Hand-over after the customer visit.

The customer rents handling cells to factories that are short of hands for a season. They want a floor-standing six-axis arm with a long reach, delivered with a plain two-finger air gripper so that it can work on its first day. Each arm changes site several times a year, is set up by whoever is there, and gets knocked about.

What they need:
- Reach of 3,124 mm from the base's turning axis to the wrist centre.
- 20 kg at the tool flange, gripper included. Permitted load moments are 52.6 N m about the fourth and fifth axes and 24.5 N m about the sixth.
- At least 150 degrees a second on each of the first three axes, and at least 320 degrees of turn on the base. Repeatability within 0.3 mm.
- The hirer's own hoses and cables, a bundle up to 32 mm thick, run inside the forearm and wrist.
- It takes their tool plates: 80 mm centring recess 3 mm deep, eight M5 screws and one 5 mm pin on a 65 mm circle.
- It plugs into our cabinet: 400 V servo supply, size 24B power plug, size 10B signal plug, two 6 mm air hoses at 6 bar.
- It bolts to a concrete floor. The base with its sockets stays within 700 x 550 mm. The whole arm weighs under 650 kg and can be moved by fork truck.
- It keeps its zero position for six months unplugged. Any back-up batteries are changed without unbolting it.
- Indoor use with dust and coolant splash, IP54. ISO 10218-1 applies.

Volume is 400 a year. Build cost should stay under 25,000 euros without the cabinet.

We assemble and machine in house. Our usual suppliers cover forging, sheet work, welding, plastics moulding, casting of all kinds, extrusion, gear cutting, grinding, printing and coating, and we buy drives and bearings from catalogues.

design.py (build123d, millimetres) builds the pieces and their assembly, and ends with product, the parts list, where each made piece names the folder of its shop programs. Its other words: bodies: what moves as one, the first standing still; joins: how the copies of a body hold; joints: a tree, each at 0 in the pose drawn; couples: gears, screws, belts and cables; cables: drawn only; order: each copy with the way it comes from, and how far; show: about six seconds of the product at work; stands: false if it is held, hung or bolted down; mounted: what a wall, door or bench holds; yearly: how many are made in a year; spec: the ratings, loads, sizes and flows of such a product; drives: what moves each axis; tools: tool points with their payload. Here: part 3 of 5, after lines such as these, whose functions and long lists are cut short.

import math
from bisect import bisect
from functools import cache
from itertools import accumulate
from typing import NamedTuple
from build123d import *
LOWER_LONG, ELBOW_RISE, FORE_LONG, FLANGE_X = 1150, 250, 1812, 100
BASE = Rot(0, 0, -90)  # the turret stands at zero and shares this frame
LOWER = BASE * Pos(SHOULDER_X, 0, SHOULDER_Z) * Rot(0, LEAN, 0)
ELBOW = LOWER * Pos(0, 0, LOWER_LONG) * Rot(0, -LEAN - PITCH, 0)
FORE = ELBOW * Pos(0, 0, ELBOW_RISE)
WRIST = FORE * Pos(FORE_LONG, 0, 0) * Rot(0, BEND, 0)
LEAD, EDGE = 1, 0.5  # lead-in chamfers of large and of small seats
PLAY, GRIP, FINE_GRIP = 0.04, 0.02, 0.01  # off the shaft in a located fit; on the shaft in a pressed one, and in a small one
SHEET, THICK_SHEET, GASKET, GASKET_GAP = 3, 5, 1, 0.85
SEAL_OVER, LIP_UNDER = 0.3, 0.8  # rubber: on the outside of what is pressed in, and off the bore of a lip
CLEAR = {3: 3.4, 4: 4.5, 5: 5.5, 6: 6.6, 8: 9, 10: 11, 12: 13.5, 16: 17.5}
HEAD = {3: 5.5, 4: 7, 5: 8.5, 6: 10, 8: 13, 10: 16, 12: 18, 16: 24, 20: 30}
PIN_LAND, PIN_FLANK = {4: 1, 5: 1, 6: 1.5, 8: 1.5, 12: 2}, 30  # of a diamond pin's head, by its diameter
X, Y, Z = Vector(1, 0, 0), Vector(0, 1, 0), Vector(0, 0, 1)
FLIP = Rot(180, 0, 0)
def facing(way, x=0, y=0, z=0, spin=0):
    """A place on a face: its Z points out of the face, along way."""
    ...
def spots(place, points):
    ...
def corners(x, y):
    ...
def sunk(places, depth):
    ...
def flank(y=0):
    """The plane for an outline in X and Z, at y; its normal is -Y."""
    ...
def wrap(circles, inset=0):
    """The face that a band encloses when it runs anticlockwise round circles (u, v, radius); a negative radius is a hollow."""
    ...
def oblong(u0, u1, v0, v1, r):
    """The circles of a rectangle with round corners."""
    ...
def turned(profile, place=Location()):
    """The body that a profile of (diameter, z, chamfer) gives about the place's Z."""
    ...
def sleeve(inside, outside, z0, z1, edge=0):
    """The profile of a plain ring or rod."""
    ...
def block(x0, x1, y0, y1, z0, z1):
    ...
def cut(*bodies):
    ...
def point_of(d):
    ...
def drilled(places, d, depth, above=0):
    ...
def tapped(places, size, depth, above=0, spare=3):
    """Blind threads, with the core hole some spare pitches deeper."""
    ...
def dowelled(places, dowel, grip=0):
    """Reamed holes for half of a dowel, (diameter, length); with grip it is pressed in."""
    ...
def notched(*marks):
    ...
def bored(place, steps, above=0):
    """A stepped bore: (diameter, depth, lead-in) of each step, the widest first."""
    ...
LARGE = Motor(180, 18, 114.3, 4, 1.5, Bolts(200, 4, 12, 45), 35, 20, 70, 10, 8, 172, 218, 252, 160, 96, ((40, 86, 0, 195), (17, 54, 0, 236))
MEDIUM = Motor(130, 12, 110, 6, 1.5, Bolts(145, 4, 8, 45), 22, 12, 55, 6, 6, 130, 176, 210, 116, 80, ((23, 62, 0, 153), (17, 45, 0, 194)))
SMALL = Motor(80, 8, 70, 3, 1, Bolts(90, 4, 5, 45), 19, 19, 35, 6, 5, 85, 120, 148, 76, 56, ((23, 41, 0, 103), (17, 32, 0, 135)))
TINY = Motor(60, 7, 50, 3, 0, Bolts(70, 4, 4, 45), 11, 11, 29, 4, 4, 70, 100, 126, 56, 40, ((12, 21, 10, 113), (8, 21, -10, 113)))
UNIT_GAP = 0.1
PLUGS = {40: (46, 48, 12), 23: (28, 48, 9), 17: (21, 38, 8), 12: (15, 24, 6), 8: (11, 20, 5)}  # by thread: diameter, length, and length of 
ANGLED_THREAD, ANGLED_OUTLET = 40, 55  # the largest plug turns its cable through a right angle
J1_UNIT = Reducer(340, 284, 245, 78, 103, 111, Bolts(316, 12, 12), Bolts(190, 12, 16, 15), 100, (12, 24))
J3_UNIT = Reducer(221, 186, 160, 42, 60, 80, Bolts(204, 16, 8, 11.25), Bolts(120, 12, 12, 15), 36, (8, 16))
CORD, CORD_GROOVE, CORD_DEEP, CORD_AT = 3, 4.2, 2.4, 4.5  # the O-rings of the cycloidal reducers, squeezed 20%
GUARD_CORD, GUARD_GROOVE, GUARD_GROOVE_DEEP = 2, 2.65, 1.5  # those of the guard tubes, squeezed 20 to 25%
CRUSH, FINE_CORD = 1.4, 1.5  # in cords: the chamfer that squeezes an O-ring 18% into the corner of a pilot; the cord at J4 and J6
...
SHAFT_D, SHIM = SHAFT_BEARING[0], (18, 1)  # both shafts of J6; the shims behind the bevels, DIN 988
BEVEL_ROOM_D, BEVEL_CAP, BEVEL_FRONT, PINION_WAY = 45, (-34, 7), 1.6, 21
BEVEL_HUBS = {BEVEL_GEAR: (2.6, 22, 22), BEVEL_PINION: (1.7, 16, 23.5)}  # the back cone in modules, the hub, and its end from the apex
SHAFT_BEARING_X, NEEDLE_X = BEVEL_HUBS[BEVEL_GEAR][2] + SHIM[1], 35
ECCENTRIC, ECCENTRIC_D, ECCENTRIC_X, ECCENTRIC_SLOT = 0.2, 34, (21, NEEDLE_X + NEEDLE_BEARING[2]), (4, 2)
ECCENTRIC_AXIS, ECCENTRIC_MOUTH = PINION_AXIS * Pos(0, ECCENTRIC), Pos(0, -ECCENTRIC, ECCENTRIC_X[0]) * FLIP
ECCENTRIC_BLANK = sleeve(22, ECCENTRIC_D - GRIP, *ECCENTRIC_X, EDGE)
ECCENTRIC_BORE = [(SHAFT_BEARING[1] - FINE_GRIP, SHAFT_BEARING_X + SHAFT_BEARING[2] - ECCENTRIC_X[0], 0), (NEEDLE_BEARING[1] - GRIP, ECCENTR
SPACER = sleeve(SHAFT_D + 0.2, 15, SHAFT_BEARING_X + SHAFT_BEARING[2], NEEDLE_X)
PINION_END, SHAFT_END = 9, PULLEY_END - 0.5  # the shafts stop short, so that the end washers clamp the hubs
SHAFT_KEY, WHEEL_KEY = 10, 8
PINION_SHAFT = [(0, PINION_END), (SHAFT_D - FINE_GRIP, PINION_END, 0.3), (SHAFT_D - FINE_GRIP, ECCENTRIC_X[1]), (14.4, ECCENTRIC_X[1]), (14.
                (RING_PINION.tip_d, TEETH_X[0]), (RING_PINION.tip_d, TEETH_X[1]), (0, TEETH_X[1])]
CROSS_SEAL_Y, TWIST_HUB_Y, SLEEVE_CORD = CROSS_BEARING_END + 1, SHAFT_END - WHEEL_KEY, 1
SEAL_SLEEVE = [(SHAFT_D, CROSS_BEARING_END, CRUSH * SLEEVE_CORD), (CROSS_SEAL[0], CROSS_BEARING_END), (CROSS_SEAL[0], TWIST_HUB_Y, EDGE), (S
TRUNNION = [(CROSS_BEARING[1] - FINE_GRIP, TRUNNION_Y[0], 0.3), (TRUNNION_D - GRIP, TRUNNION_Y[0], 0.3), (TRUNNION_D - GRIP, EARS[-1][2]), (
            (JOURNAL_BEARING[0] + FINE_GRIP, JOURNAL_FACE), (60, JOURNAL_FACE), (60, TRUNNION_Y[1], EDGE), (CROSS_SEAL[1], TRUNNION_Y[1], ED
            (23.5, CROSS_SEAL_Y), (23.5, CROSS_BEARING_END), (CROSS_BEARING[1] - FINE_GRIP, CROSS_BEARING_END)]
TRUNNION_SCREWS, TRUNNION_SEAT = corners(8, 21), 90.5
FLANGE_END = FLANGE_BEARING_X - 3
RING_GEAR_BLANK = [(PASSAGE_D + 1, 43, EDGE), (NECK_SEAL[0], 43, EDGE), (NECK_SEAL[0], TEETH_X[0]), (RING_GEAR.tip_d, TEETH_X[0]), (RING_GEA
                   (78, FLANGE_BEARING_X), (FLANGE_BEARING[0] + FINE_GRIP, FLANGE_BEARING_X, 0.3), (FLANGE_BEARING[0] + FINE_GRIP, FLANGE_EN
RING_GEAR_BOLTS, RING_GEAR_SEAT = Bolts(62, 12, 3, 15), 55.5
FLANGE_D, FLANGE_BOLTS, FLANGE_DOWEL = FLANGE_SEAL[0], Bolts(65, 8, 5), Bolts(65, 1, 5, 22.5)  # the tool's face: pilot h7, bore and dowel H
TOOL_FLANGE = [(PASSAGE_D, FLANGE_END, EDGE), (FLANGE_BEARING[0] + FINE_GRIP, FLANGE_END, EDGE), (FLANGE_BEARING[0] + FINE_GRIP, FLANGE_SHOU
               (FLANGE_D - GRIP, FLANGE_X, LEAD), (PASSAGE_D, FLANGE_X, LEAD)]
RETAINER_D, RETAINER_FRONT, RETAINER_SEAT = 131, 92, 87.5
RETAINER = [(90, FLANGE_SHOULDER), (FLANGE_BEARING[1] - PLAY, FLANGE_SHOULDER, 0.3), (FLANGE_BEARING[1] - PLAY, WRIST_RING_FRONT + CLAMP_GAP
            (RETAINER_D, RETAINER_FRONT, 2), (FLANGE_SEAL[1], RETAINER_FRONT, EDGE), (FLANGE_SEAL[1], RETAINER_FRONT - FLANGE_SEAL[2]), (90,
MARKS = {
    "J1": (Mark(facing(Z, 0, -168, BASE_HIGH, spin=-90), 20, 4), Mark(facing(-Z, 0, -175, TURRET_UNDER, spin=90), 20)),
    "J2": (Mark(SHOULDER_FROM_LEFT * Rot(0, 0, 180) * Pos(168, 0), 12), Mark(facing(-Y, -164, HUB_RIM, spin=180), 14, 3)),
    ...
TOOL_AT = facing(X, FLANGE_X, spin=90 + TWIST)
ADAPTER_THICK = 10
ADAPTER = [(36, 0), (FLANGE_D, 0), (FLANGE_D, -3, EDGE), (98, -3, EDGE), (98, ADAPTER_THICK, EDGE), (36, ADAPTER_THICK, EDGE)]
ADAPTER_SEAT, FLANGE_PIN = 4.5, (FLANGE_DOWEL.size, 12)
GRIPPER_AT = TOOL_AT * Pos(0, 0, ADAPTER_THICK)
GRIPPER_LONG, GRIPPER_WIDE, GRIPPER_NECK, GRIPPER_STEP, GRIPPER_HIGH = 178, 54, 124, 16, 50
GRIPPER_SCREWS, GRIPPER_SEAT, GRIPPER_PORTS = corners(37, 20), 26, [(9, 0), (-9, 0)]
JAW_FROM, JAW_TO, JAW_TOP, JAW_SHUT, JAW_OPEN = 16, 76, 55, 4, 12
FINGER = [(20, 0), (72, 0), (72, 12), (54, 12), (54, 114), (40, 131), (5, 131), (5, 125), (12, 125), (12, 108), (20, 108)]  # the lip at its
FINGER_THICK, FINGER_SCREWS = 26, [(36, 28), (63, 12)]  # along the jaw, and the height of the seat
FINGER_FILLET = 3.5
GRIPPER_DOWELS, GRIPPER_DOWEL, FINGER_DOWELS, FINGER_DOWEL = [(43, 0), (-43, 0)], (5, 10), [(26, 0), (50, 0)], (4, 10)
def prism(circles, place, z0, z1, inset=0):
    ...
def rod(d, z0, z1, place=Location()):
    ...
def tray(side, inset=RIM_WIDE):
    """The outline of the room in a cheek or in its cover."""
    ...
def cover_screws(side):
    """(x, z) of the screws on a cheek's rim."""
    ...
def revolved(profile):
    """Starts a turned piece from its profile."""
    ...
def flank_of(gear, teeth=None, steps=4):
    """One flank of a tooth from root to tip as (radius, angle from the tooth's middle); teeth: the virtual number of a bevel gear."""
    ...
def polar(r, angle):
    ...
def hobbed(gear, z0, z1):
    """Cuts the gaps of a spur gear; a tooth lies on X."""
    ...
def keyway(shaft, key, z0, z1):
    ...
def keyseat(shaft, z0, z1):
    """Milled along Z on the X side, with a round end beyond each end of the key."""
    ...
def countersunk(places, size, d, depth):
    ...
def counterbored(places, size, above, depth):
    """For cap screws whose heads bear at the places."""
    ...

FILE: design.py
def make_roll_shaft():
    on_axis = facing(X).inverse()
    with BuildPart() as part:
        revolved(ROLL_SHAFT)
        counterbored(J4_OUT_BOLTS.on(Pos(0, 0, ROLL_SHAFT_SEAT)), 6, TUBE_START - ROLL_SHAFT_SEAT, ROLL_SHAFT_SEAT - J4_OUT_X)
        cut(*(prism(SCREW_WAY, place, ROLL_FRONT, TUBE_START) for place in J4_CASE_BOLTS.on()))
        drilled([on_axis * place for place in sunk(TUBE_ROOT_SCREWS, ROOT_FLANGE)], 8, TUBE_START - ROLL_FRONT)
        drilled([on_axis * place for place in ROOT_DOWELS], ROOT_DOWEL[0] - GRIP, TUBE_START - ROLL_FRONT)
        notched(MARKS["J4"][1])
    return part.part


def make_cone_spacer():
    with BuildPart() as part:
        revolved(CONE_SPACER)
    return part.part


def make_input_plate():
    with BuildPart() as part:
        revolved(INPUT_PLATE)
        countersunk(INPUT_PLATE_BOLTS.on(Pos(0, 0, INPUT_PLATE_X) * FLIP), 4, 9, J4_BACK_X - INPUT_PLATE_X)
    return part.part


def make_duct_tube():
    with BuildPart() as part:
        revolved(DUCT_TUBE)
    return part.part


def make_duct_foot():
    back, front = CHAMBER_X
    with BuildPart() as part:
        add(prism(CHAMBER, Location(), back, front))
        add([rod(DUCT_BOSS, back, DUCT_FOOT, Pos(*point)) for point in DUCT_SCREWS])
        cut(rod(DUCT_SPIGOT - 2, back, front))
        revolved(DUCT_SOCKET)
        cut(prism(CHAMBER_ROOM, Location(), back + CHAMBER_WALL, front - CHAMBER_WALL), prism(CHAMBER_MOUTH, Location(), back, back + CHAMBER_WALL))
        drilled(spots(Pos(0, 0, DUCT_FOOT), DUCT_SCREWS), CLEAR[5], DUCT_FOOT - back)
    return part.part


def make_passage_sleeve():
    with BuildPart() as part:
        revolved(PASSAGE_SLEEVE)
    return part.part


def make_j4_guard_tube():
    with BuildPart() as part:
        revolved(J4_GUARD)
        countersunk(J4_GUARD_BOLTS.on(Location() * FLIP), 3, 6.8, J4_GUARD_FLANGE[1])
    return part.part


def make_roll_gear():
    with BuildPart() as part:
        revolved(ROLL_GEAR_BLANK)
        hobbed(ROLL_GEAR, 0, 15)
        drilled(J4_GEAR_BOLTS.on(Location() * FLIP), CLEAR[3], 13)
    return part.part


def make_roll_pinion():
    with BuildPart() as part:
        revolved(ROLL_PINION_BLANK)
        hobbed(ROLL_PINION, 4, 21)
        keyway(SMALL.shaft, SMALL.key, 0, 21)
    return part.part


def make_input_cap():
    with BuildPart() as part:
        revolved(J5_CAP)
        for bolts in (J5_CASE_BOLTS, J5_CAP_BOLTS):
            drilled(bolts.on(Pos(0, 0, J5_CAP_TOP)), CLEAR[bolts.size], J5_CAP_TOP - TRAY_FLOOR)
        drilled(CAP_GREASE, WRIST_GREASE_THREAD, 6)
    return part.part


def make_bend_barrel():
    with BuildPart() as part:
        revolved(BEND_BARREL)
        drilled(J5_CASE_BOLTS.on(Pos(0, 0, J5_SPLINE_Y)), CLEAR[J5_CASE_BOLTS.size], J5_SPLINE_Y - BEND_SPLIT)
    return part.part


def make_bend_ring():
    with BuildPart() as part:
        revolved(BEND_RING)
        drilled(J5_CASE_BOLTS.on(Pos(0, 0, BEND_SPLIT)), J5_CASE_BOLTS.size, BEND_SPLIT - BEND_RING[0][1])
    return part.part


def make_bend_hub():
    with BuildPart() as part:
        revolved(BEND_HUB)
        drilled(J5_OUT_BOLTS.on(Pos(0, 0, J5_BOSS_Y)), CLEAR[J5_OUT_BOLTS.size], J5_BOSS_Y - J5_OUT_Y)
    return part.part

def make_seal_sleeve():
    with BuildPart() as part:
        revolved(SEAL_SLEEVE)
    return part.part


def make_trunnion():
    with BuildPart() as part:
        revolved(TRUNNION)
        counterbored(spots(Pos(0, 0, TRUNNION_SEAT), TRUNNION_SCREWS), 4, 9, 16)
    return part.part


def make_eccentric_sleeve():
    wide, deep = ECCENTRIC_SLOT
    with BuildPart() as part:
        revolved(ECCENTRIC_BLANK)
        bored(ECCENTRIC_MOUTH, ECCENTRIC_BORE)
        cut(block(-ECCENTRIC_D, ECCENTRIC_D, -wide / 2, wide / 2, ECCENTRIC_X[0], ECCENTRIC_X[0] + deep))
    return part.part


def make_pinion_shaft():
    with BuildPart() as part:
        revolved(PINION_SHAFT)
        hobbed(RING_PINION, *TEETH_X)
        keyseat(SHAFT_D, PINION_END, PINION_END + SHAFT_KEY)
        tapped([Pos(0, 0, PINION_END) * FLIP], 4, 10)
    return part.part


def make_pinion_spacer():
    with BuildPart() as part:
        revolved(SPACER)
    return part.part


def make_ring_gear():
    with BuildPart() as part:
        revolved(RING_GEAR_BLANK)
        hobbed(RING_GEAR, *TEETH_X)
        counterbored(RING_GEAR_BOLTS.on(Pos(0, 0, RING_GEAR_SEAT) * FLIP), 3, 6, 9)
    return part.part


def make_tool_flange():
    with BuildPart() as part:
        revolved(TOOL_FLANGE)
        tapped(FLANGE_BOLTS.on(Pos(0, 0, FLANGE_X)), 5, 10)
        drilled(FLANGE_DOWEL.on(Pos(0, 0, FLANGE_X)), FLANGE_DOWEL.size, 7)
        tapped(RING_GEAR_BOLTS.on(Pos(0, 0, FLANGE_END) * FLIP), 3, 9)
        notched(MARKS["J6"][1])
    return part.part


def make_bearing_retainer():
    with BuildPart() as part:
        revolved(RETAINER)
        counterbored(RETAINER_BOLTS.on(Pos(0, 0, RETAINER_SEAT)), 4, 6, 8)
        notched(MARKS["J6"][0])
    return part.part


def make_adapter():
    with BuildPart() as part:
        revolved(ADAPTER)
        counterbored(FLANGE_BOLTS.on(Pos(0, 0, ADAPTER_SEAT)), 5, 6, 6)
        drilled(FLANGE_DOWEL.on(Pos(0, 0, ADAPTER_THICK)), FLANGE_DOWEL.size - GRIP, 11)
        drilled(spots(Pos(0, 0, ADAPTER_THICK), GRIPPER_SCREWS), 6, 14)
        dowelled(spots(Pos(0, 0, ADAPTER_THICK), GRIPPER_DOWELS), GRIPPER_DOWEL, GRIP)
    return part.part


def make_finger():
    with BuildPart() as part:
        with BuildSketch(Plane.XZ) as side:
            Polygon(*FINGER, align=None)
            fillet([v for v in side.vertices() if (round(v.X), round(v.Y)) in (FINGER[3], FINGER[-3], FINGER[-1])], FINGER_FILLET)
        extrude(amount=FINGER_THICK / 2, both=True)
        counterbored([Pos(x, 0, z) for x, z in FINGER_SCREWS[:1]], 6, 110, 30)
        drilled([Pos(x, 0, z) for x, z in FINGER_SCREWS[1:]], CLEAR[6], 14)
        dowelled(spots(FLIP, FINGER_DOWELS), FINGER_DOWEL, GRIP)
    return part.part


# ---------------------------------------------------------------- flat and bent pieces
def flat_piece(outline, thick, holes=(), windows=()):
    """A plate on z = 0: holes are (diameter, points), windows are outlines."""
    with BuildPart() as part:
        with BuildSketch():
            add(wrap(outline)) if isinstance(outline, list) else Circle(outline / 2)
            for d, points in holes:
                with Locations(*points):
                    Circle(d / 2, mode=Mode.SUBTRACT)
            for window in windows:
                add(wrap(window), mode=Mode.SUBTRACT)
        extrude(amount=thick)
    return part.part


def plan(places):
    return [tuple(place.position)[:2] for place in places]


def shifted(points, by):
    return [(p[0] + by[0], p[1] + by[1], *p[2:]) for p in points]


def socket_screws(kind):
    centre, _, spacing, _ = SOCKETS[kind]
    return shifted(corners(spacing / 2, SOCKET_HOLES / 2), centre)


BATTERY_SCREWS = [(x + way * BATTERY_EARS / 2, y) for x, y in BATTERY_AT for way in (1, -1)]


def make_connector_plate():
    cutouts = [shifted(oblong(-long / 2, long / 2, -SOCKET_CUT / 2, SOCKET_CUT / 2, 2), centre) for centre, _, _, long in SOCKETS.values()]
    holes = [(CLEAR[5], PLATE_SCREWS), (4, socket_screws("power") + socket_screws("signal") + BATTERY_SCREWS), (AIR_THREAD, AIR_PORTS),
             (5, [EARTH_AT]), (BOARD_PILLAR[0], shifted(BOARD_HOLES, BOARD_CENTRE)), (CLAMP_PILLAR[0], CLAMP_PILLARS)]
    return flat_piece(PLATE, THICK_SHEET, holes, cutouts)


def make_plate_gasket():
    return flat_piece(PLATE, GASKET, [(CLEAR[5], PLATE_SCREWS)], [oblong(-124, 124, -72, 72, 14)])


def make_floor_cover():
    with BuildPart() as part:
        with BuildSketch():
            Circle(FLOOR_COVER_D / 2)
        extrude(amount=SHEET)
        countersunk(FLOOR_BOLTS.on(Pos(0, 0, SHEET)), 4, 9, SHEET)
    return part.part


def make_floor_gasket():
    return flat_piece(FLOOR_COVER_D, GASKET, [(CLEAR[4], plan(FLOOR_BOLTS.on())), (BASE_ROOM_D, [(0, 0)])])


def make_battery_board():
    long, wide = BOARD_SIZE
    return flat_piece(oblong(-long / 2, long / 2, -wide / 2, wide / 2, BOARD_CORNER), BOARD_THICK, [(3.2, BOARD_HOLES)])


def hub_cover(hub):
    return flat_piece(hub.cover_d, SHEET, [(CLEAR[5], plan(hub.cover_bolts.on()))])


def make_shoulder_cover():
    return hub_cover(SHOULDER_HUB)


def make_head_cover():
    return hub_cover(ELBOW_HUB)


def make_elbow_cover():
    holes = [(CLEAR[5], ELBOW_COVER_SCREWS)] + [(d + 2 * GROMMET_WALL, [(y, z)]) for y, z, d in COVER_GROMMETS]
    return flat_piece(ELBOW_COVER, SHEET, holes)


def make_elbow_gasket():
    return flat_piece(ELBOW_COVER, GASKET, [(CLEAR[5], ELBOW_COVER_SCREWS)], [ELBOW_WINDOW])


def make_side_cover():
    return flat_piece(SIDE_COVER, SHEET, [(CLEAR[4], SIDE_COVER_SCREWS)])


def make_side_gasket():
    return flat_piece(SIDE_COVER, GASKET, [(CLEAR[4], SIDE_COVER_SCREWS)], [SIDE_WINDOW])


def make_tube_cover():
    return flat_piece([(x, z, r - 1) for x, z, r in TUBE_PAD], SHEET, [(CLEAR[4], TUBE_COVER_SCREWS)])


def make_tube_gasket():
    return flat_piece([(x, z, r - 1) for x, z, r in TUBE_PAD], GASKET, [(CLEAR[4], TUBE_COVER_SCREWS)], [TUBE_RECESS])


def make_hatch_cover():
    return flat_piece(HATCH_COVER, SHEET, [(CLEAR[4], HATCH_SCREWS)])


def make_hatch_gasket():
    return flat_piece(HATCH_COVER, GASKET, [(CLEAR[4], HATCH_SCREWS)], [HATCH_WINDOW])


def cheek_gasket(side):
    return flat_piece(CHEEKS[side], GASKET, [(CLEAR[4], cover_screws(side))], [tray(side)])


def make_left_gasket():
    return cheek_gasket(1)


def make_right_gasket():
    return cheek_gasket(-1)


def make_motor_plate():
    slots = [[(u - MOTOR_SLOT_LONG / 2, v, CLEAR[4] / 2), (u + MOTOR_SLOT_LONG / 2, v, CLEAR[4] / 2)] for u, v in MOTOR_SLOTS]
    return flat_piece(MOTOR_PLATE, MOTOR_PLATE_THICK, [(TINY.pilot + 0.4, [(0, 0)]), (4, plan(TINY.bolts.on()))], slots)


def make_turret_bracket():
    holes = [(CLEAR[8], TURRET_BRACKET_SCREWS), (CLEAR[5], plan(spots(TURRET_BOX_AT, JUNCTION_SCREWS))), (5, plan([TURRET_EARTH]))]
    return flat_piece(TURRET_BRACKET, THICK_SHEET, holes)


def arm_bracket(end):
    return flat_piece(ARM_BRACKETS[end], ARM_BRACKET_THICK, [(CLEAR[5], ARM_BRACKET_SCREWS[end]), (4, shifted(SADDLE_SCREWS, CLAMP_AT[end]))])


def make_lower_bracket():
    return arm_bracket("lower")


def make_upper_bracket():
    return arm_bracket("upper")


def make_saddle():
    r, t, bend = SLEEVE_D / 2, SADDLE_THICK, SADDLE_BEND
    with BuildPart() as part:
        with BuildSketch(Plane.XZ):
            with BuildLine():
                Line((SADDLE_FOOT, 0), (r + t + bend, 0))
                RadiusArc((r + t + bend, 0), (r, t + bend), t + bend)
                Line((r, t + bend), (r, r))
                RadiusArc((r, r), (0, 2 * r), -r)
                Line((0, 2 * r), (0, 2 * r + t))
                RadiusArc((0, 2 * r + t), (r + t, r), r + t)
                Line((r + t, r), (r + t, t + bend))
                RadiusArc((r + t, t + bend), (r + t + bend, t), -bend)
                Polyline((r + t + bend, t), (SADDLE_FOOT, t), (SADDLE_FOOT, 0))
            make_face()
            mirror(about=Plane.YZ)
        extrude(amount=SADDLE_WIDE / 2, both=True)
        drilled(spots(Pos(0, 0, t), SADDLE_SCREWS), CLEAR[4], 3)
    return part.part


def make_elbow_bracket():
    """Stands off the boss, clear of the lower arm, and reaches back outside it."""
    x, y0, y1, bend, t = ELBOW_BRACKET_X, ELBOW_BOSS_Y, ELBOW_BRACKET_Y + THICK_SHEET, ELBOW_BRACKET_BEND, THICK_SHEET
    back, bottom, top = ELBOW_BRACKET_FOOT
    waist, neck = (y1 - inset for inset in ELBOW_BRACKET_TAPER)
    leg_bottom, leg_top = ELBOW_BRACKET_LEG[0][1], ELBOW_BRACKET_LEG[-1][1]
    with BuildPart() as part:
        with BuildSketch(Plane.XY.offset(bottom)):
            with Locations((x, (y0 + y1) / 2)):
                RectangleRounded(400, y1 - y0, bend + t, align=(Align.MAX, Align.CENTER))
            with Locations((x - t, (y0 + y1) / 2)):
                RectangleRounded(400, y1 - y0 - 2 * t, bend, align=(Align.MAX, Align.CENTER), mode=Mode.SUBTRACT)
        extrude(amount=top - bottom + 20)
        with BuildSketch(Plane.YZ):
            Polygon((y0, bottom), (waist, bottom), (neck, leg_bottom), (y1, leg_bottom), (y1, leg_top), (neck, leg_top), (waist, top), (y0, top), align=None)
        extrude(amount=x, mode=Mode.INTERSECT)
        cut(block(-100, back, y0, y0 + 10, 0, 300), block(-100, ELBOW_BRACKET_LEG[0][0], y1 - 10, y1, 0, 300))
        with BuildSketch(flank(y1)):
            Polygon(*ELBOW_BRACKET_LEG[::-1], align=None)
        extrude(amount=t)
        drilled([facing(Y, u, y0 + t, z) for u, z in ELBOW_BRACKET_SCREWS], CLEAR[6], t)
        for line, (u, z, _) in TRUNKS.items():
            drilled([facing(Y, u, y0 + t, z)], TRUNK_HOLES[line], t)
        drilled(spots(ELBOW_BOX_AT, JUNCTION_SCREWS), CLEAR[5], t)
        drilled([ELBOW_EARTH], 5, t)
    return part.part


# ---------------------------------------------------------------- bought parts, drawn simply
def turned_piece(profile):
    with BuildPart() as part:
        revolved(profile)
    return part.part


def hexagon(across_flats, z0, z1, mode=Mode.ADD):
    with BuildSketch(Plane.XY.offset(z0)) as shape:
        RegularPolygon(across_flats / 2, 6, major_radius=False)
    extrude(shape.sketch, amount=z1 - z0, mode=mode)


@cache
def make_screw(standard, size, long):
    key = {3: 2.5, 4: 3, 5: 4, 6: 5, 8: 6, 12: 10, 16: 14, 20: 17}[size]
    shank = [(0, -long), (size, -long, 0.1 * size)]
    with BuildPart() as part:
        if standard == "ISO4762":
            revolved(shank + [(size, 0), (HEAD[size], 0), (HEAD[size], size, 0.1 * size), (0, size)])
            hexagon(key, 0.45 * size, size, Mode.SUBTRACT)
        elif standard == "ISO7380":
            d, high = 1.9 * size, 0.55 * size
            revolved(shank + [(size, 0), (d, 0), (d, 0.15 * high), (0.9 * d, 0.4 * high), (0.7 * d, 0.78 * high), (0.42 * d, high), (0, high)])
            hexagon(0.6 * size, 0.35 * high, high, Mode.SUBTRACT)
        elif standard == "ISO10642":
            revolved(shank + [(size, -0.62 * size), (2.24 * size, 0), (0, 0)])
            hexagon(0.62 * size, -0.4 * size, 0, Mode.SUBTRACT)
        else:
            revolved(shank + [(size, 0), (0, 0)])
            hexagon(size / 2, -0.5 * size, 0, Mode.SUBTRACT)
    return part.part


def make_anchor_bolt():
    # It is drawn down to the floor only
    return make_screw("ISO4762", ANCHOR_SIZE, ANCHOR_Z) + rod(ANCHOR_SIZE, -ANCHOR_Z, 0)


def make_dowel(d, long):
    return turned_piece(sleeve(0, d, 0, long, 0.1 * d))


def dowels(places, dowel):
    """Each stands half on either side of its place."""
    pin = make_dowel(*dowel)
    return [place * Pos(0, 0, -dowel[1] / 2) * pin for place in places]


def make_diamond_pin(d, long):
    """The shank, below z = 0, is pressed in with X toward the pilot or the round dowel. The head touches its hole with two lands only,
    so it clocks the mating piece and gives way along X."""
    land = PIN_LAND[d] / 2
    tip = land + d / 2 * math.tan(math.radians(PIN_FLANK))
    with BuildPart() as part:
        revolved([(0, -long / 2), (d, -long / 2, 0.1 * d), (d, 0), (d - PLAY, 0), (d - PLAY, long / 2, 0.1 * d), (0, long / 2)])
        with BuildSketch():
            Circle(d)
            Polygon((tip, 0), (land, d / 2), (-land, d / 2), (-tip, 0), (-land, -d / 2), (land, -d / 2), align=None, mode=Mode.SUBTRACT)
        extrude(amount=long / 2, mode=Mode.SUBTRACT)
    return part.part


def aimed(first, second):
    """The second place of a pair, with its X toward the first."""
    return Plane(second.position, first.position - second.position, second.z_axis.direction).location


def make_grease_plug(size):
    long, head, high, _ = GREASE_PLUGS[size]
    with BuildPart() as part:
        revolved([(0, -long), (size, -long, 0.1 * size), (size, 0), (head, 0), (head, high, 0.2 * high), (0, high)])
        hexagon(size / 2 + 1, 0.2 * high, high, Mode.SUBTRACT)
    return part.part


@cache
def bearing_rings(sizes):
    bore, outside, wide = sizes
    race, a, b, gap = bore + (outside - bore) * 0.32, 0.35 * wide, 0.65 * wide, 0.03
    inner = [(bore, 0), (race, 0), (race, a), (race + 1, a), (race + 1, b), (race, b), (race, wide), (bore, wide)]
    shield, seam = race + (outside - race) * 0.55, race + 2 * gap
    outer = [(seam, 0.3), (shield, 0.3), (shield, 0), (outside, 0), (outside, wide), (shield, wide), (shield, wide - 0.3), (seam, wide - 0.3),
             (seam, b + gap), (seam + 1, b + gap), (seam + 1, a - gap), (seam, a - gap)]
    return turned_piece(inner), turned_piece(outer)


@cache
def taper_rings():
    """The cone, with its back on z = 0 and its rollers drawn as one body with it, and the cup."""
    bore, outside, wide = TAPER_BEARING
    face, gap = wide - TAPER_CUP, 0.06
    cone = [(bore, 0, EDGE), (116, 0), (116, 2), (133, 2), (135 - gap, face), (127.4 - gap, wide - 1), (110, wide - 1), (110, wide), (bore, wide, EDGE)]
    return turned_piece(cone), turned_piece([(135, face), (outside, face, EDGE), (outside, wide, EDGE), (127, wide)])


def make_lip_seal(sizes):
    # Lip seals and the sealing cap have a steel case under their rubber, which isn't drawn
    bore, outside, wide = sizes
    rim, lip = outside + SEAL_OVER, bore - LIP_UNDER
    return turned_piece([(bore + 2, 0), (rim, 0, 0.3), (rim, wide), (outside - 2, wide), (outside - 2, 1.2), (bore + 4, 1.2), (bore + 2, 0.8 * wide), (lip, 0.8 * wide), (lip, 0.65 * wide)])


def make_tool_bung():
    """Its head lies on the duct's end, at z = 0."""
    d, (head, long, room) = PASSAGE_D + 2 * SEAL_OVER, TOOL_BUNG
    return turned_piece([(0, -head), (DUCT_D, -head, EDGE), (DUCT_D, 0), (d, 0), (d, long, LEAD), (room, long), (room, 0), (0, 0)])


def make_sealing_cap():
    d, wide = BEVEL_ROOM_D + SEAL_OVER, BEVEL_CAP[1]
    return turned_piece([(0, 0), (d, 0), (d, wide, EDGE), (d - 3, wide), (d - 3, 1.5), (0, 1.5)])


O_RINGS = {  # bore and cord
    "Large O-ring": (J1_UNIT.spigot_d - 2 * CORD_DEEP, CORD), "Small O-ring": (J3_UNIT.spigot_d - 2 * CORD_DEEP, CORD),
    "Shoulder O-ring": (SHOULDER_HUB.ring_d - 2 * CORD, CORD), "Head O-ring": (ELBOW_HUB.ring_d - 2 * CORD, CORD),
    "Large motor O-ring": (LARGE.pilot, LARGE.cord), "Medium motor O-ring": (MEDIUM.pilot, MEDIUM.cord), "Small motor O-ring": (SMALL.pilot, SMALL.cord),
    "J1 guard O-ring": (GUARD_RING_D, GUARD_CORD), "J4 guard O-ring": (GUARD_SEAL[0], GUARD_CORD), "J4 case O-ring": (J4_CASE_D, FINE_CORD),
    "Retainer O-ring": (FLANGE_BEARING[1], FINE_CORD), "Drain O-ring": (DRAIN_RING, GUARD_CORD), "Sleeve O-ring": (SHAFT_D, SLEEVE_CORD),
}


@cache
def make_o_ring(name):
    bore, cord = O_RINGS[name]
    with BuildPart() as part:
        Torus((bore + cord) / 2, cord / 2)
    return part.part


def make_grommet(d):
    bore, hole = d - CABLE_SQUEEZE, d + 2 * GROMMET_WALL
    return turned_piece([(hole + 4, -2, 0.8), (hole + 4, 0), (hole, 0), (hole, SHEET), (hole + 2, SHEET), (hole + 2, SHEET + 2, 0.8), (bore, SHEET + 2), (bore, -2)])


def make_push_in_grommet(line):
    """It goes round its line after the plug has passed."""
    bore, hole = TRUNKS[line][2] - CABLE_SQUEEZE, TRUNK_HOLES[line]
    return turned_piece([(bore, -THICK_SHEET), (hole + 2 * SEAL_OVER, -THICK_SHEET, EDGE), (hole + 2 * SEAL_OVER, 0), (hole + 4, 0), (hole + 4, 3, 0.8), (bore, 3, 0.8)])


def make_bulkhead_grommet(bore, thick, lines):
    """Closes a bore and grips each line, (x, y, diameter)."""
    with BuildPart() as part:
        revolved(sleeve(0, bore + 4 * SEAL_OVER, 0, thick, LEAD))
        cut(*(rod(d - CABLE_SQUEEZE, 0, thick, Pos(x, y)) for x, y, d in lines))
    return part.part


def make_line_clamp():
    """Takes the twist and the pull of the lines off the sockets."""
    long, wide, high = LINE_CLAMP
    with BuildPart() as part:
        add(prism(oblong(-long / 2, long / 2, -wide / 2, wide / 2, 3), Location(), 0, high))
        cut(*(rod(line.d, -long, long, facing(X, 0, line.clamp[0], line.clamp[1] - LINE_CLAMP_LOW)) for line in J1_LINES.values()))
        drilled([LINE_CLAMP_AT.inverse() * seat for seat in LINE_CLAMP_SEATS], CLEAR[6], long)
    return part.part


def make_lead_clamp():
    """Closes the duct's chamber and grips the wrist's lines."""
    with BuildPart() as part:
        add(prism(LEAD_CLAMP, Location(), LEAD_CLAMP_X, CHAMBER_X[0]))
        cut(*(rod(FORK_LINES[line][2], LEAD_CLAMP_X, CHAMBER_X[0], Pos(*point)) for line, point in ROLL_LINES.items()))
        drilled(spots(Pos(0, 0, CHAMBER_X[0]), DUCT_SCREWS), CLEAR[5], CHAMBER_X[0] - LEAD_CLAMP_X)
    return part.part


def make_key(long):
    """With square ends; it lies on x = 0 and stands on z = 0."""
    with BuildPart() as part:
        Box(KEY, KEY, long, align=(Align.MIN, Align.CENTER, Align.MIN))
    return part.part


def make_pulley(pulley, bore, hub_y, dish=None):
    """A stock pulley with two flanges and a keyed hub, where it sits along the axis of J5."""
    with BuildPart() as part:
        add(prism(pulley.outline, Location(), BELT_Y, BELT_Y + PULLEY_WIDE))
        add([rod(pulley.rim_d + 4, y, y + PULLEY_FLANGE) for y in (BELT_Y - PULLEY_FLANGE, BELT_Y + PULLEY_WIDE)])
        if dish:
            cut(rod(dish[0], 0, dish[1]))
        add(rod(bore + 6, hub_y, PULLEY_END))
        cut(rod(bore, hub_y, PULLEY_END))
        keyway(bore, KEY, hub_y, PULLEY_END)
    return part.part


def socket_places(motor):
    return [facing(X, out, across, -below) for _, out, across, below in motor.sockets]

@cache
def motor_parts(motor):
    """Stator, rotor, brake and encoder."""
    m, gap = motor, UNIT_GAP
    journal, core, tail = m.shaft + 4, round(0.48 * m.square), 0.8 * m.shaft
    across = min(m.square - 2, m.bolts.pcd - HEAD[m.bolts.size] - 2)
    with BuildPart() as stator:
        with BuildSketch():
            Rectangle(m.square, m.square)
            Circle(m.bolts.pcd / 2 + 0.62 * HEAD[m.bolts.size] + 1, mode=Mode.INTERSECT)
        extrude(amount=-m.flange)
        with BuildSketch():
            Rectangle(m.square - 2, m.square - 2)
            Rectangle(across, across, rotation=45, mode=Mode.INTERSECT)
        extrude(amount=-m.stator)
        add(turned(sleeve(0, m.pilot - PLAY, -1, m.pilot_high, EDGE)))
        drilled(m.bolts.on(), CLEAR[m.bolts.size], m.flange - point_of(CLEAR[m.bolts.size]) + 2)
        cut(rod(journal + gap, -m.stator, m.pilot_high), rod(core + 2, -m.stator + 0.15 * m.stator - gap, -0.2 * m.stator + gap))
    with BuildPart() as rotor:
        disc = (m.stator + m.brake) / 2
        revolved([(0, 4 - m.encoder), (0.5 * m.encoder_d, 4 - m.encoder), (0.5 * m.encoder_d, 7 - m.encoder), (tail, 7 - m.encoder), (tail, -disc - 2),
                  (0.8 * m.brake_d, -disc - 2), (0.8 * m.brake_d, -disc + 2), (journal, -disc + 2), (journal, -0.85 * m.stator), (core, -0.85 * m.stator),
                  (core, -0.2 * m.stator), (journal, -0.2 * m.stator), (journal, m.pilot_high), (m.shaft + 5, m.pilot_high + 1), (m.shaft + 5, m.shoulder),
                  (m.shaft - FINE_GRIP, m.shoulder), (m.shaft - FINE_GRIP, m.tip, EDGE), (0, m.tip)])
        add(block(0, m.shaft / 2 + KEYWAY_DEEP[m.key] - 0.3, 0.01 - m.key / 2, m.key / 2 - 0.01, m.shoulder + 2, m.tip - 2))
        tapped([Pos(0, 0, m.tip)], m.end_screw, 2.5 * m.end_screw)
    with BuildPart() as brake:
        revolved([(journal + 1, -m.stator), (m.brake_d, -m.stator), (m.brake_d, -m.brake, 0.03 * m.brake_d), (tail + 1, -m.brake), (tail + 1, -disc - 2.3),
                  (0.8 * m.brake_d + 2, -disc - 2.3), (0.8 * m.brake_d + 2, -disc + 2.3), (journal + 1, -disc + 2.3)])
        motor_sockets(m, m.stator, m.brake)
    with BuildPart() as encoder:
        revolved([(0, -m.encoder), (m.encoder_d, -m.encoder, 0.05 * m.encoder_d), (m.encoder_d, -m.brake), (0.5 * m.encoder_d + 3, -m.brake), (0.5 * m.encoder_d + 3, 3 - m.encoder), (0, 3 - m.encoder)])
        motor_sockets(m, m.brake, m.encoder)
    return {"stator": stator.part, "rotor": rotor.part, "brake": brake.part, "encoder": encoder.part}


def motor_sockets(motor, start, end):
    for (thread, out, _, below), place in zip(motor.sockets, socket_places(motor)):
        if start < below < end:
            add([block(-thread / 2 - 3, thread / 2 + 3, -thread / 2 - 3, thread / 2 + 3, -min(12, 0.35 * out), 0).moved(place), rod(thread, -1, PLUGS[thread][2] - 1, place)])


def make_plug(thread):
    """A keyed round plug with a coupling nut."""
    d, long, screwed = PLUGS[thread]
    return turned_piece([(thread, 0), (d, 0, EDGE), (d, 0.42 * long, EDGE), (0.86 * d, 0.42 * long), (0.86 * d, 0.8 * long), (0.72 * d, long), (0, long), (0, screwed), (thread, screwed)])


def make_angled_plug():
    """Its cable leaves along Y."""
    d, long, screwed = PLUGS[ANGLED_THREAD]
    neck = 0.8 * d
    with BuildPart() as part:
        revolved([(ANGLED_THREAD, 0), (d, 0, LEAD), (d, 0.5 * long, LEAD), (neck, 0.5 * long), (neck, long + neck / 2, 6), (0, long + neck / 2), (0, screwed), (ANGLED_THREAD, screwed)])
        add(turned(sleeve(0, neck - 4, 0, ANGLED_OUTLET, 3), facing(Y, z=long)))
    return part.part


@cache
def reducer_parts(unit):
    u, gap = unit, UNIT_GAP / 2
    collars = [(u.long * a, u.long * b, u.out_d + d) for a, b, d in ((0.18, 0.3, 16), (0.36, 0.5, 12), (0.52, 0.66, 12), (0.72, 0.84, 16))]
    groove = u.seat_z + CORD_AT
    with BuildPart() as case:
        revolved([(u.out_d + 2 * gap, 10), (u.spigot_d - PLAY, 10, LEAD), (u.spigot_d - PLAY, u.flange_z), (u.flange_d, u.flange_z, LEAD), (u.flange_d, u.seat_z, LEAD),
                  (u.spigot_d - PLAY, u.seat_z), (u.spigot_d - PLAY, u.long, EDGE), (u.out_d + 2 * gap, u.long)])
        cut(*(rod(d + 2 * gap, a - gap, b + gap) for a, b, d in collars))
        cut(turned(sleeve(u.spigot_d - 2 * CORD_DEEP, u.spigot_d + 1, groove - CORD_GROOVE / 2, groove + CORD_GROOVE / 2)))
        drilled(u.case_bolts.on(Pos(0, 0, u.seat_z)), CLEAR[u.case_bolts.size], u.seat_z - u.flange_z)
    with BuildPart() as carrier:
        revolved(sleeve(0, u.out_d - PLAY, 0, u.long - 2, EDGE))
        add([rod(d, a, b) for a, b, d in collars])
        if u is J1_UNIT:
            cut(turned([(0, 0), (GUARD_D + 2, 0), (GUARD_D + 0.2, 2), (GUARD_D + 0.2, u.long), (0, u.long)]))
            cut(rod(u.bore + 2 * gap, 70 - gap, u.long), rod(u.bore + 10 + 2 * gap, 80 - gap, 92 + gap), rod(DRAIN_D, 0, u.long, DRAIN_AT))
        else:
            cut(rod(u.bore, 0, u.long))
        tapped(u.out_bolts.on(Location() * FLIP), u.out_bolts.size, 2 * u.out_bolts.size)
        dowelled([u.dowel_on(FLIP)], u.dowel)
    return case.part, carrier.part


def make_j1_input():
    top = J1_INPUT_TOP
    with BuildPart() as part:
        revolved([(80, 70), (J1_UNIT.bore, 70), (J1_UNIT.bore, 80), (J1_UNIT.bore + 10, 80), (J1_UNIT.bore + 10, 92), (J1_UNIT.bore, 92), (J1_UNIT.bore, top - 22),
                  (CENTRE_HUB_D - PLAY, top - 22), (CENTRE_HUB_D - PLAY, top, EDGE), (80, top)])
        tapped(CENTRE_GEAR_BOLTS.on(Pos(0, 0, top)), 6, 13)
    return part.part


def make_input_gear(motor, unit):
    """Slips over the motor's shaft; its tip carries the teeth for the planets."""
    m = motor
    with BuildPart() as part:
        revolved([(m.shaft, m.shoulder, EDGE), (unit.bore - 2, m.shoulder, EDGE), (unit.bore - 2, m.tip + 8, 2), (0.6 * unit.bore, m.tip + 8), (0.6 * unit.bore, m.tip + INPUT_NOSE, LEAD),
                  (CLEAR[m.end_screw], m.tip + INPUT_NOSE), (CLEAR[m.end_screw], m.tip + 1), (m.shaft, m.tip + 1)])
        keyway(m.shaft, m.key, m.shoulder, m.tip + 1)
    return part.part


@cache
def roll_reducer_parts():
    """Case with the circular spline, output with the flexspline, and the hollow wave generator."""
    g, floor, (back, front) = UNIT_GAP, J4_OUT_X - J4_GUARD_FLANGE[1], J4_CAM_X
    groove, gear_end, nose_end = GUARD_SEAL[0] + 2 * GUARD_GROOVE_DEEP, GEAR_BEARING_X + GEAR_BEARING[2], NOSE_BEARING_X + NOSE_BEARING[2]
    with BuildPart() as case:
        revolved([(J4_PLATE_PILOT, J4_BACK_X, 0.3), (J4_CASE_D - PLAY, J4_BACK_X, LEAD), (J4_CASE_D - PLAY, J4_SEAT_X), (J4_FLANGE_D, J4_SEAT_X), (J4_FLANGE_D, ROLL_BACK, EDGE),
                  (J4_CASE_D - PLAY, ROLL_BACK), (J4_CASE_D - PLAY, TAPER_X, EDGE), (129, TAPER_X), (129, nose_end), (100 + g, nose_end), (100 + g, back), (J4_PLATE_PILOT, back)])
        drilled(J4_CASE_BOLTS.on(Pos(0, 0, ROLL_BACK)), CLEAR[6], J4_FLANGE)
        tapped(INPUT_PLATE_BOLTS.on(Pos(0, 0, J4_BACK_X) * FLIP), 4, 9)
    with BuildPart() as output:
        revolved([(97, back), (100, back), (100, nose_end + 1), (112, nose_end + 1), (112, TAPER_X), (TAPER_BEARING[0] + PLAY, TAPER_X, EDGE), (TAPER_BEARING[0] + PLAY, J4_OUT_X),
                  (J4_GUARD_FLANGE[0], J4_OUT_X), (J4_GUARD_FLANGE[0], floor), (groove, floor, 0.3), (groove, floor - GUARD_GROOVE), (55.4, floor - GUARD_GROOVE), (55.4, nose_end + 1),
                  (79, nose_end + 1), (79, nose_end), (NOSE_BEARING[1], nose_end), (NOSE_BEARING[1], NOSE_BEARING_X, EDGE), (92, NOSE_BEARING_X), (92, nose_end - 1), (97, nose_end - 1)])
        tapped(J4_OUT_BOLTS.on(Pos(0, 0, J4_OUT_X)), 6, 12)
        tapped(J4_GUARD_BOLTS.on(Pos(0, 0, floor)), 3, 7)
    with BuildPart() as wave:
        revolved([(J4_INPUT_BORE, J4_INPUT_X), (J4_INPUT_D - GRIP, J4_INPUT_X, EDGE), (J4_INPUT_D - GRIP, GEAR_BEARING_X - 1), (J4_INPUT_D + FINE_GRIP, GEAR_BEARING_X - 1),
                  (J4_INPUT_D + FINE_GRIP, gear_end), (75, gear_end), (75, back), (97 - g, back, EDGE), (97 - g, front, EDGE), (70, front), (70, NOSE_BEARING_X),
                  (NOSE_BEARING[0] + FINE_GRIP, NOSE_BEARING_X), (NOSE_BEARING[0] + FINE_GRIP, nose_end, EDGE), (J4_INPUT_BORE, nose_end)])
        tapped(J4_GEAR_BOLTS.on(Pos(0, 0, J4_INPUT_X) * FLIP), 3, 10)
    return case.part, output.part, wave.part


@cache
def bend_reducer_parts():
    """The circular spline, the flexspline's cup, and the wave generator on its shaft."""
    g, (bore, boss, _), (pilot, high), cam = UNIT_GAP, J5_BOSS, J5_SPLINE_PILOT, (J5_SPLINE_Y + 0.5, J5_CAP_Y - 1)
    with BuildPart() as case:
        revolved([(66, J5_SPLINE_Y - high), (pilot - GRIP, J5_SPLINE_Y - high, 0.2), (pilot - GRIP, J5_SPLINE_Y), (J5_SPLINE_D - GRIP, J5_SPLINE_Y, 0.3), (J5_SPLINE_D - GRIP, J5_CAP_Y, 0.3),
                  (63 + g, J5_CAP_Y), (63 + g, J5_SPLINE_Y), (66, J5_SPLINE_Y)])
        drilled(J5_CASE_BOLTS.on(Pos(0, 0, J5_CAP_Y)), CLEAR[4], J5_CAP_Y - J5_SPLINE_Y)
    with BuildPart() as output:
        revolved([(bore, J5_BOSS_Y), (boss - GRIP, J5_BOSS_Y, 0.3), (boss - GRIP, J5_CUP_Y - 0.5), (63, J5_CUP_Y - 0.5, 0.5), (63, cam[1]), (62, cam[1]), (62, J5_CUP_Y, 0.3), (bore, J5_CUP_Y)])
        drilled(J5_OUT_BOLTS.on(Pos(0, 0, J5_CUP_Y)), CLEAR[J5_OUT_BOLTS.size], J5_BOSS[2])
    with BuildPart() as wave:
        revolved([(0, PILOT_BEARING_Y), (PILOT_BEARING[0] + FINE_GRIP, PILOT_BEARING_Y, EDGE), (PILOT_BEARING[0] + FINE_GRIP, J5_BOSS_Y), (12, J5_BOSS_Y), (12, cam[0]), (62 - g, cam[0], EDGE),
                  (62 - g, cam[1]), (18, cam[1]), (18, WAVE_BEARING_Y), (WAVE_BEARING[0] + FINE_GRIP, WAVE_BEARING_Y), (WAVE_BEARING[0] + FINE_GRIP, BEND_DISH[1], EDGE),
                  (TINY.shaft - FINE_GRIP, BEND_DISH[1]), (TINY.shaft - FINE_GRIP, SHAFT_END, EDGE), (0, SHAFT_END)])
        cut(block(TINY.shaft / 2 - KEYSEAT_DEEP, TINY.shaft, -KEY / 2, KEY / 2, SHAFT_END - WHEEL_KEY, SHAFT_END))
        tapped([Pos(0, 0, SHAFT_END)], 4, 10)
    return case.part, output.part, wave.part


def on_cone(gear, mate, out, toe=False):
    """Diameter and distance from the apex of a point that lies some modules out from a bevel gear's pitch cone, at its heel or toe."""
    cone = math.atan2(gear.teeth, mate.teeth)
    long = gear.pitch_d / 2 / math.sin(cone)
    share, out = 1 - toe * BEVEL_FACE / long, out * gear.module
    return 2 * share * (long * math.sin(cone) + out * math.cos(cone)), share * (long * math.cos(cone) - out * math.sin(cone))


def bevelled(gear, mate, bore, shank=()):
    """Starts a bevel gear with its apex at the origin and a tooth on X."""
    behind, hub, end = BEVEL_HUBS[gear]
    m, virtual = gear.module, gear.teeth * math.hypot(gear.teeth, mate.teeth) / mate.teeth
    rim, front = on_cone(gear, mate, -behind), on_cone(gear, mate, -BEVEL_FRONT, True)
    revolved([(bore, front[1]), front, on_cone(gear, mate, 1, True), on_cone(gear, mate, 1), rim, (hub, rim[1]), (hub, end, 0.3), *(shank or [(bore, end)])])
    side = flank_of(gear, virtual, 4)
    side.append((side[-1][0] + m / 2, side[-1][1] / 2))
    edge = [(polar(r, math.pi / virtual - t) - Vector(m * virtual / 2, 0)) for r, t in side]
    gap = [Vector(d / 2, way * p.Y, z) for way in (1, -1) for p in edge[::way] for d, z in [on_cone(gear, mate, p.X / m)]]
    cutter = Solid.make_loft([Wire.make_polygon([p * k for p in gap]) for k in (0.55, 1.1)], ruled=True)
    cut(*(Rot(0, 0, (k + 0.5) * 360 / gear.teeth) * cutter for k in range(gear.teeth)))


@cache
def make_bevel_gear():
    with BuildPart() as part:
        bevelled(BEVEL_GEAR, BEVEL_PINION, SHAFT_D)
        keyway(SHAFT_D, KEY, 0, SHAFT_BEARING_X)
    return part.part


def make_bevel_pinion():
    """It is one with its shank, which carries the twist wheel."""
    shoulder, end = BEVEL_HUBS[BEVEL_PINION][2], SHAFT_END - PINION_Y
    with BuildPart() as part:
        bevelled(BEVEL_PINION, BEVEL_GEAR, 0, [(SHAFT_D - FINE_GRIP, shoulder), (SHAFT_D - FINE_GRIP, end, EDGE), (0, end)])
        keyseat(SHAFT_D, end - WHEEL_KEY, end)
        tapped([Pos(0, 0, end)], 4, 10)
    return part.part


def make_belt(side, motor_pulley, wheel, thick):
    # An endless toothed belt, drawn as a plain band on both rims
    wheels = [(WRIST_MOTOR_X[side], WRIST_MOTOR_Z, motor_pulley.rim_d / 2), (FORE_LONG, 0, wheel.rim_d / 2)]
    with BuildPart() as part:
        with BuildSketch():
            add(wrap(wheels, -thick))
            add(wrap(wheels, -0.02), mode=Mode.SUBTRACT)
        extrude(amount=BELT_WIDE)
    return part.part


def make_socket(kind):
    _, long, spacing, cutout = SOCKETS[kind]
    with BuildPart() as part:
        add(prism(oblong(-long / 2, long / 2, -SOCKET_WIDE / 2, SOCKET_WIDE / 2, 4), Location(), 0, SOCKET_FOOT))
        add(prism(oblong(-cutout / 2 - 3, cutout / 2 + 3, -SOCKET_WIDE / 2 + 1, SOCKET_WIDE / 2 - 1, 4), Location(), 0, 29))
        add(prism(oblong(-cutout / 2 + 1, cutout / 2 - 1, -SOCKET_CUT / 2 + 1, SOCKET_CUT / 2 - 1, 2), Location(), -THICK_SHEET - SOCKET_BACK, 0))
        cut(prism(oblong(-cutout / 2 + 2, cutout / 2 - 2, -15, 15, 2), Location(), 20, 29))
        drilled(spots(Pos(0, 0, 20), [(x, y) for x in range(-cutout // 2 + 10, cutout // 2 - 5, 9) for y in (-6, 6)]), 4, 8)
        drilled(spots(Pos(0, 0, SOCKET_FOOT), corners(spacing / 2, SOCKET_HOLES / 2)), CLEAR[4], SOCKET_FOOT)
    return part.part


def make_air_union():
    with BuildPart() as part:
        revolved([(6, -AIR_BACK), (AIR_THREAD, -AIR_BACK, EDGE), (AIR_THREAD, 14, LEAD), (6, 14)])
        hexagon(17, 0, 6)
        cut(rod(6, -1, 7))
    return part.part


def make_earth_lug():
    with BuildPart() as part:
        add(prism([(0, 0, 5), (-14, 0, 2.5)], Location(), 0, 1))
        add(rod(4.5, -24, -12, facing(X, z=2.3)))
        cut(rod(5.3, 0, 1))
    return part.part


def make_pillar(size, across_flats, long, deep):
    with BuildPart() as part:
        hexagon(across_flats, 0, long)
        add(rod(size, -THICK_SHEET, 0))
        cut(rod(size, long - deep, long))
    return part.part


def make_battery():
    long, wide, high = BATTERY
    with BuildPart() as part:
        add(prism(oblong(-BATTERY_EARS / 2 - 5, BATTERY_EARS / 2 + 5, -wide / 2, wide / 2, 4), Location(), 0, 3))
        add(prism(oblong(-wide / 2, wide / 2, 0, high, 5), facing(X), -long / 2, long / 2))
        drilled(spots(Pos(0, 0, 3), [(BATTERY_EARS / 2, 0), (-BATTERY_EARS / 2, 0)]), CLEAR[4], 3)
    return part.part


JUNCTION_HOLES = [(x, -y) for x, y in JUNCTION_SCREWS]  # seen from below


def junction_case(long, wide, high, corner):
    add(prism(oblong(-long / 2, long / 2, -wide / 2, wide / 2, corner), Location(), 0, high))
    fillet(edges().group_by(Axis.Z)[-1], 0.6 * corner)
    tapped(spots(FLIP, JUNCTION_HOLES), 5, 10)


def gland_mouth():
    """Where the harness leaves the turret's box, in the box's frame."""
    return GLAND_CENTRE * Rot(0, GLAND_BEND, 0) * Pos(-GLAND_RADIUS, 0, HARNESS_GLAND[1])


def make_junction_box():
    d, long = HARNESS_GLAND
    with BuildPart() as part:
        junction_case(*JUNCTION, 8)
        with BuildSketch(Plane(GLAND_FOOT)):
            Circle(d / 2)
        revolve(axis=GLAND_CENTRE.y_axis, revolution_arc=GLAND_BEND)
        add(turned([(0, -long), (d, -long), (d, 0, LEAD), (0, 0)], gland_mouth()))
    return part.part


def elbow_box_port(line=None):
    """The mouth of a trunk line's plug or of the harness's gland, in the box's frame."""
    if line:
        return facing(X, ELBOW_BOX[0] / 2 + PORT_LONG, *ELBOW_BOX_PORTS[line])
    return facing(-X, -ELBOW_BOX[0] / 2 - HARNESS_GLAND[1], 0, ELBOW_BOX[2] / 2)


def make_elbow_box():
    # Each keyed socket is drawn with its plug in it
    with BuildPart() as part:
        junction_case(*ELBOW_BOX, 4)
        add(turned(sleeve(0, HARNESS_GLAND[0], -HARNESS_GLAND[1] - 4, 0, LEAD), elbow_box_port()))
        add([turned(sleeve(0, d + 2 * PORT_WALL, -PORT_LONG - 4, 0, LEAD), elbow_box_port(line)) for line, (*_, d) in TRUNKS.items()])
    return part.part


def terminal_port(line):
    """The mouth of a line's plug, in the block's frame."""
    way, place, _ = TERMINAL_PORTS[line]
    face = abs(way.dot(Vector(TERMINAL[0] / 2, TERMINAL[1] / 2, TERMINAL[2])))
    return facing(way, *(Vector(place) + way * (face + PORT_LONG)))


def make_terminal_block():
    # Each keyed socket is drawn with its plug in it
    long, wide, high = TERMINAL
    with BuildPart() as part:
        add(prism(oblong(-long / 2, long / 2, -wide / 2, wide / 2, 3), Location(), 0, high))
        add([turned(sleeve(0, d + 2 * PORT_WALL, -PORT_LONG - 2, 0, LEAD), terminal_port(line)) for line, (*_, d) in TERMINAL_PORTS.items()])
        drilled(spots(Pos(0, 0, high), TERMINAL_SCREWS), CLEAR[4], high)
    return part.part


def make_sleeve():
    return turned_piece(sleeve(HARNESS_D, SLEEVE_D + SLEEVE_SQUEEZE, -SLEEVE_LONG / 2, SLEEVE_LONG / 2, 1.5))


@cache
def gripper_parts():
    """Body, jaw with its rack, and the pinion that keeps the two jaws in step."""
    g, half = UNIT_GAP / 2, GRIPPER_WIDE / 2
    with BuildPart() as body:
        add([block(-GRIPPER_NECK / 2, GRIPPER_NECK / 2, -half, half, 0, GRIPPER_STEP), block(-GRIPPER_LONG / 2, GRIPPER_LONG / 2, -half, half, GRIPPER_STEP, GRIPPER_HIGH)])
        chamfer(body.edges().filter_by(Axis.Z), 2)
        cut(block(-100, 100, -14 - g, 14 + g, 32 - g, 42 + g), block(-100, 100, -9 - g, 9 + g, 42, GRIPPER_HIGH))
        cut(*(Rot(0, 0, turn) * block(-20 - JAW_SHUT, 60 + JAW_OPEN, 6 - g, 14 + g, 20 - g, 32) for turn in (0, 180)), rod(12 + 2 * g, 20 - g, 32), rod(6 + 2 * g, 10, 20))
        add([block(-11, 11, -half + 2, half - 2, GRIPPER_HIGH, GRIPPER_HIGH + 3), block(-11, 11, -5, 5, 31 + g, GRIPPER_HIGH)])
        counterbored(spots(Pos(0, 0, GRIPPER_SEAT), GRIPPER_SCREWS), 6, 30, GRIPPER_SEAT)
        dowelled(spots(FLIP, GRIPPER_DOWELS), GRIPPER_DOWEL)
        for way in (1, -1):  # sensor grooves, side fixing holes, sensor holders on the shoulders, and the two push-in fittings
            cut(*(block(x - 1.5, x + 1.5, way * half - 2, way * half + 2, 0, 40) for x in (-3.5, 3.5)))
            drilled([facing(way * Y, x, way * half, 11) for x in (-46, 46)], 13, 2)
            drilled([facing(way * Y, x, way * half, 22) for x in (-54, 54)], 8, 5)
            add([rod(8, 62, 84, facing(way * X, y=y, z=GRIPPER_STEP - 3.5)) for y in (-19, 19)])
        add([turned(sleeve(6, 11, -9, 0), place) for place in spots(Location(), GRIPPER_PORTS)])
    with BuildPart() as jaw:
        add([block(JAW_FROM, JAW_TO, -14, 14, 32, 42), block(JAW_FROM, JAW_TO, -9, 9, 42, JAW_TOP), block(-20, 60, 6, 14, 20, 31.5), block(JAW_FROM, 60, 6, 14, 31, 33)])
        tapped([Pos(x, 0, JAW_TOP) for x, _ in FINGER_SCREWS], 6, 15)
        dowelled(spots(Pos(0, 0, JAW_TOP), FINGER_DOWELS), FINGER_DOWEL)
    return body.part, jaw.part, turned_piece([(0, 10 + g), (6, 10 + g), (6, 20), (11.9, 20), (11.9, 31), (0, 31)])


# ---------------------------------------------------------------- where everything stands
def meshed(place, gear, mate_place, mate):
    """The place, spun about its Z until its gear's teeth lie in the gaps of the mate."""
    def phase(here, wheel, there):
        way = (here.inverse() * there * Pos(0, 0, 10)).position
        return math.degrees(math.atan2(way.Y, way.X)) * wheel.teeth / 360
    sense = math.copysign(1, place.z_axis.direction.dot(mate_place.z_axis.direction) + 0.5)
    return place * Rot(0, 0, (phase(place, gear, mate_place) + sense * phase(mate_place, mate, place) - 0.5) % 1 * 360 / gear.teeth)


def up(place, z):
    return place * Pos(0, 0, z)


def within(frame, places):
    return [frame * place for place in places]


PANEL, FLOOR = BASE * PLATE_AT, up(BASE * FLOOR_SEAT, GASKET_GAP)
BOARD = PANEL * Pos(*BOARD_CENTRE, -BOARD_RISE) * FLIP
BATTERIES = [place * FLIP for place in spots(PANEL, BATTERY_AT)]
SOCKET_AT = {kind: PANEL * Pos(*centre, THICK_SHEET) for kind, (centre, *_) in SOCKETS.items()}
EARTHS = {"plate": PANEL * Pos(*EARTH_AT) * FLIP, "base": BASE * DECK_EARTH, "turret": BASE * TURRET_EARTH, "elbow": ELBOW * ELBOW_EARTH}

J1, J2, J3 = BASE * J1_AT, BASE * J2_AT, ELBOW * J3_AT
J2_OUT, J3_OUT = (up(LOWER * hub.seat, -OUT_PILOT) for hub in (SHOULDER_HUB, ELBOW_HUB))
J4, J5, J5_OUT = ELBOW * ROLL_AXIS, FORE * BEND_AXIS[1], WRIST * facing(Y)
J6, FLANGE = WRIST * TWIST_AXIS, WRIST * TOOL_AT * Pos(0, 0, -FLANGE_X)
MOTORS = {1: (LARGE, BASE * J1_MOTOR_AT), 2: (LARGE, BASE * J2_MOTOR_AT), 3: (MEDIUM, ELBOW * J3_MOTOR_AT), 4: (SMALL, ELBOW * J4_MOTOR_AT),
          5: (TINY, FORE * WRIST_MOTOR_AT[1]), 6: (TINY, FORE * WRIST_MOTOR_AT[-1])}
MOTOR = {axis: place for axis, (_, place) in MOTORS.items()}
PLUG_AT = {axis: within(place, socket_places(motor)) for axis, (motor, place) in MOTORS.items()}
J1_ROTOR, J4_ROTOR = meshed(MOTOR[1], J1_PINION, BASE, CENTRE_GEAR), meshed(MOTOR[4], ROLL_PINION, J4, ROLL_GEAR)
PINION = meshed(WRIST * PINION_AXIS, RING_PINION, FLANGE, RING_GEAR)
CROSS = up(meshed(up(WRIST * CROSS_AXIS, PINION_Y), BEVEL_PINION, PINION, BEVEL_GEAR), -PINION_Y)
PLUG_AT[2][0] *= Rot(0, 0, -90)  # its cable leaves to the rear
PULLEYS = {"J5 motor": up(MOTOR[5], -TRAY_FLOOR), "J5 input": J5, "J6 motor": up(MOTOR[6], -TRAY_FLOOR), "J6 input": CROSS}
WRIST_WASHERS = {**{name: up(place, PULLEY_END) for name, place in PULLEYS.items()}, "Bevel gear": up(PINION, on_cone(BEVEL_GEAR, BEVEL_PINION, -BEVEL_FRONT, True)[1]) * FLIP}
KEYS = [place * Pos(shaft / 2 - KEYSEAT_DEEP, 0, z) for place, shaft, z in ((J5, TINY.shaft, SHAFT_END - WHEEL_KEY), (PINION, SHAFT_D, PINION_END), (CROSS, SHAFT_D, SHAFT_END - WHEEL_KEY))]

TERMINALS, ROOT_GROMMET, CHANNEL = ELBOW * TERMINAL_AT, FORE * TUBE_FROM_AHEAD, FORE * facing(X, z=CHANNEL_Z)
TRUNK_AT = {line: ELBOW * facing(Y, x, ELBOW_BOSS_Y + THICK_SHEET, z) for line, (x, z, _) in TRUNKS.items()}
CLAMPS = {end: LOWER * facing(Y, x, CLAMP_Y, z) for end, (x, z) in CLAMP_AT.items()}
BOXES = {"turret": BASE * TURRET_BOX_AT, "elbow": ELBOW * ELBOW_BOX_AT}
BACK_COVER, GRIPPER = ELBOW * ELBOW_COVER_AT, WRIST * GRIPPER_AT
JAWS = [GRIPPER * Rot(0, 0, turn) for turn in (0, 180)]
GREASE = {"Base": BASE * BASE_GREASE[0], "Turret": [BASE * place for place, _ in TURRET_GREASE], "Elbow": [ELBOW * place for place, _ in ELBOW_GREASE],
          "Shoulder": [up(LOWER * place, -1) for place in SHOULDER_HUB.grease], "Head": [up(LOWER * place, -1) for place in ELBOW_HUB.grease],
          "Cap": within(J5, CAP_GREASE), "Wrist": [WRIST * place for place, _ in WRIST_GREASE]}
GASKET_BED = (GASKET - GASKET_GAP) / 2  # how far a gasket is squeezed on either side


def heads(bolts, place, z):
    """A bolt circle that is screwed along the place's Z, with its heads at z."""
    return [seat * FLIP for seat in bolts.on(up(place, z))]


def motor_screws(axis):
    motor, place = MOTORS[axis]
    return heads(motor.bolts, place, -motor.flange)


def end_screw(name, body):
    return SUNK, 4, 12, body, [up(WRIST_WASHERS[name], END_WASHERS[4][1])]


# Cap screws are class 12.9, the others 10.9. All but the covers' and the earth screws go in with thread locker, which also seals the threads that run through
CAP, BUTTON, SUNK, SET = "ISO4762", "ISO7380", "ISO10642", "ISO4026"
SCREWS = {  # standard, size, length, the body that they belong to, and the seats of their heads
    "J1 carrier screw": (CAP, 16, 50, "base", heads(J1_UNIT.out_bolts, BASE, DECK_UNDER)),
    "J1 guard screw": (CAP, 5, 16, "base", heads(GUARD_BOLTS, BASE, DECK_UNDER - GUARD_FLANGE[1])),
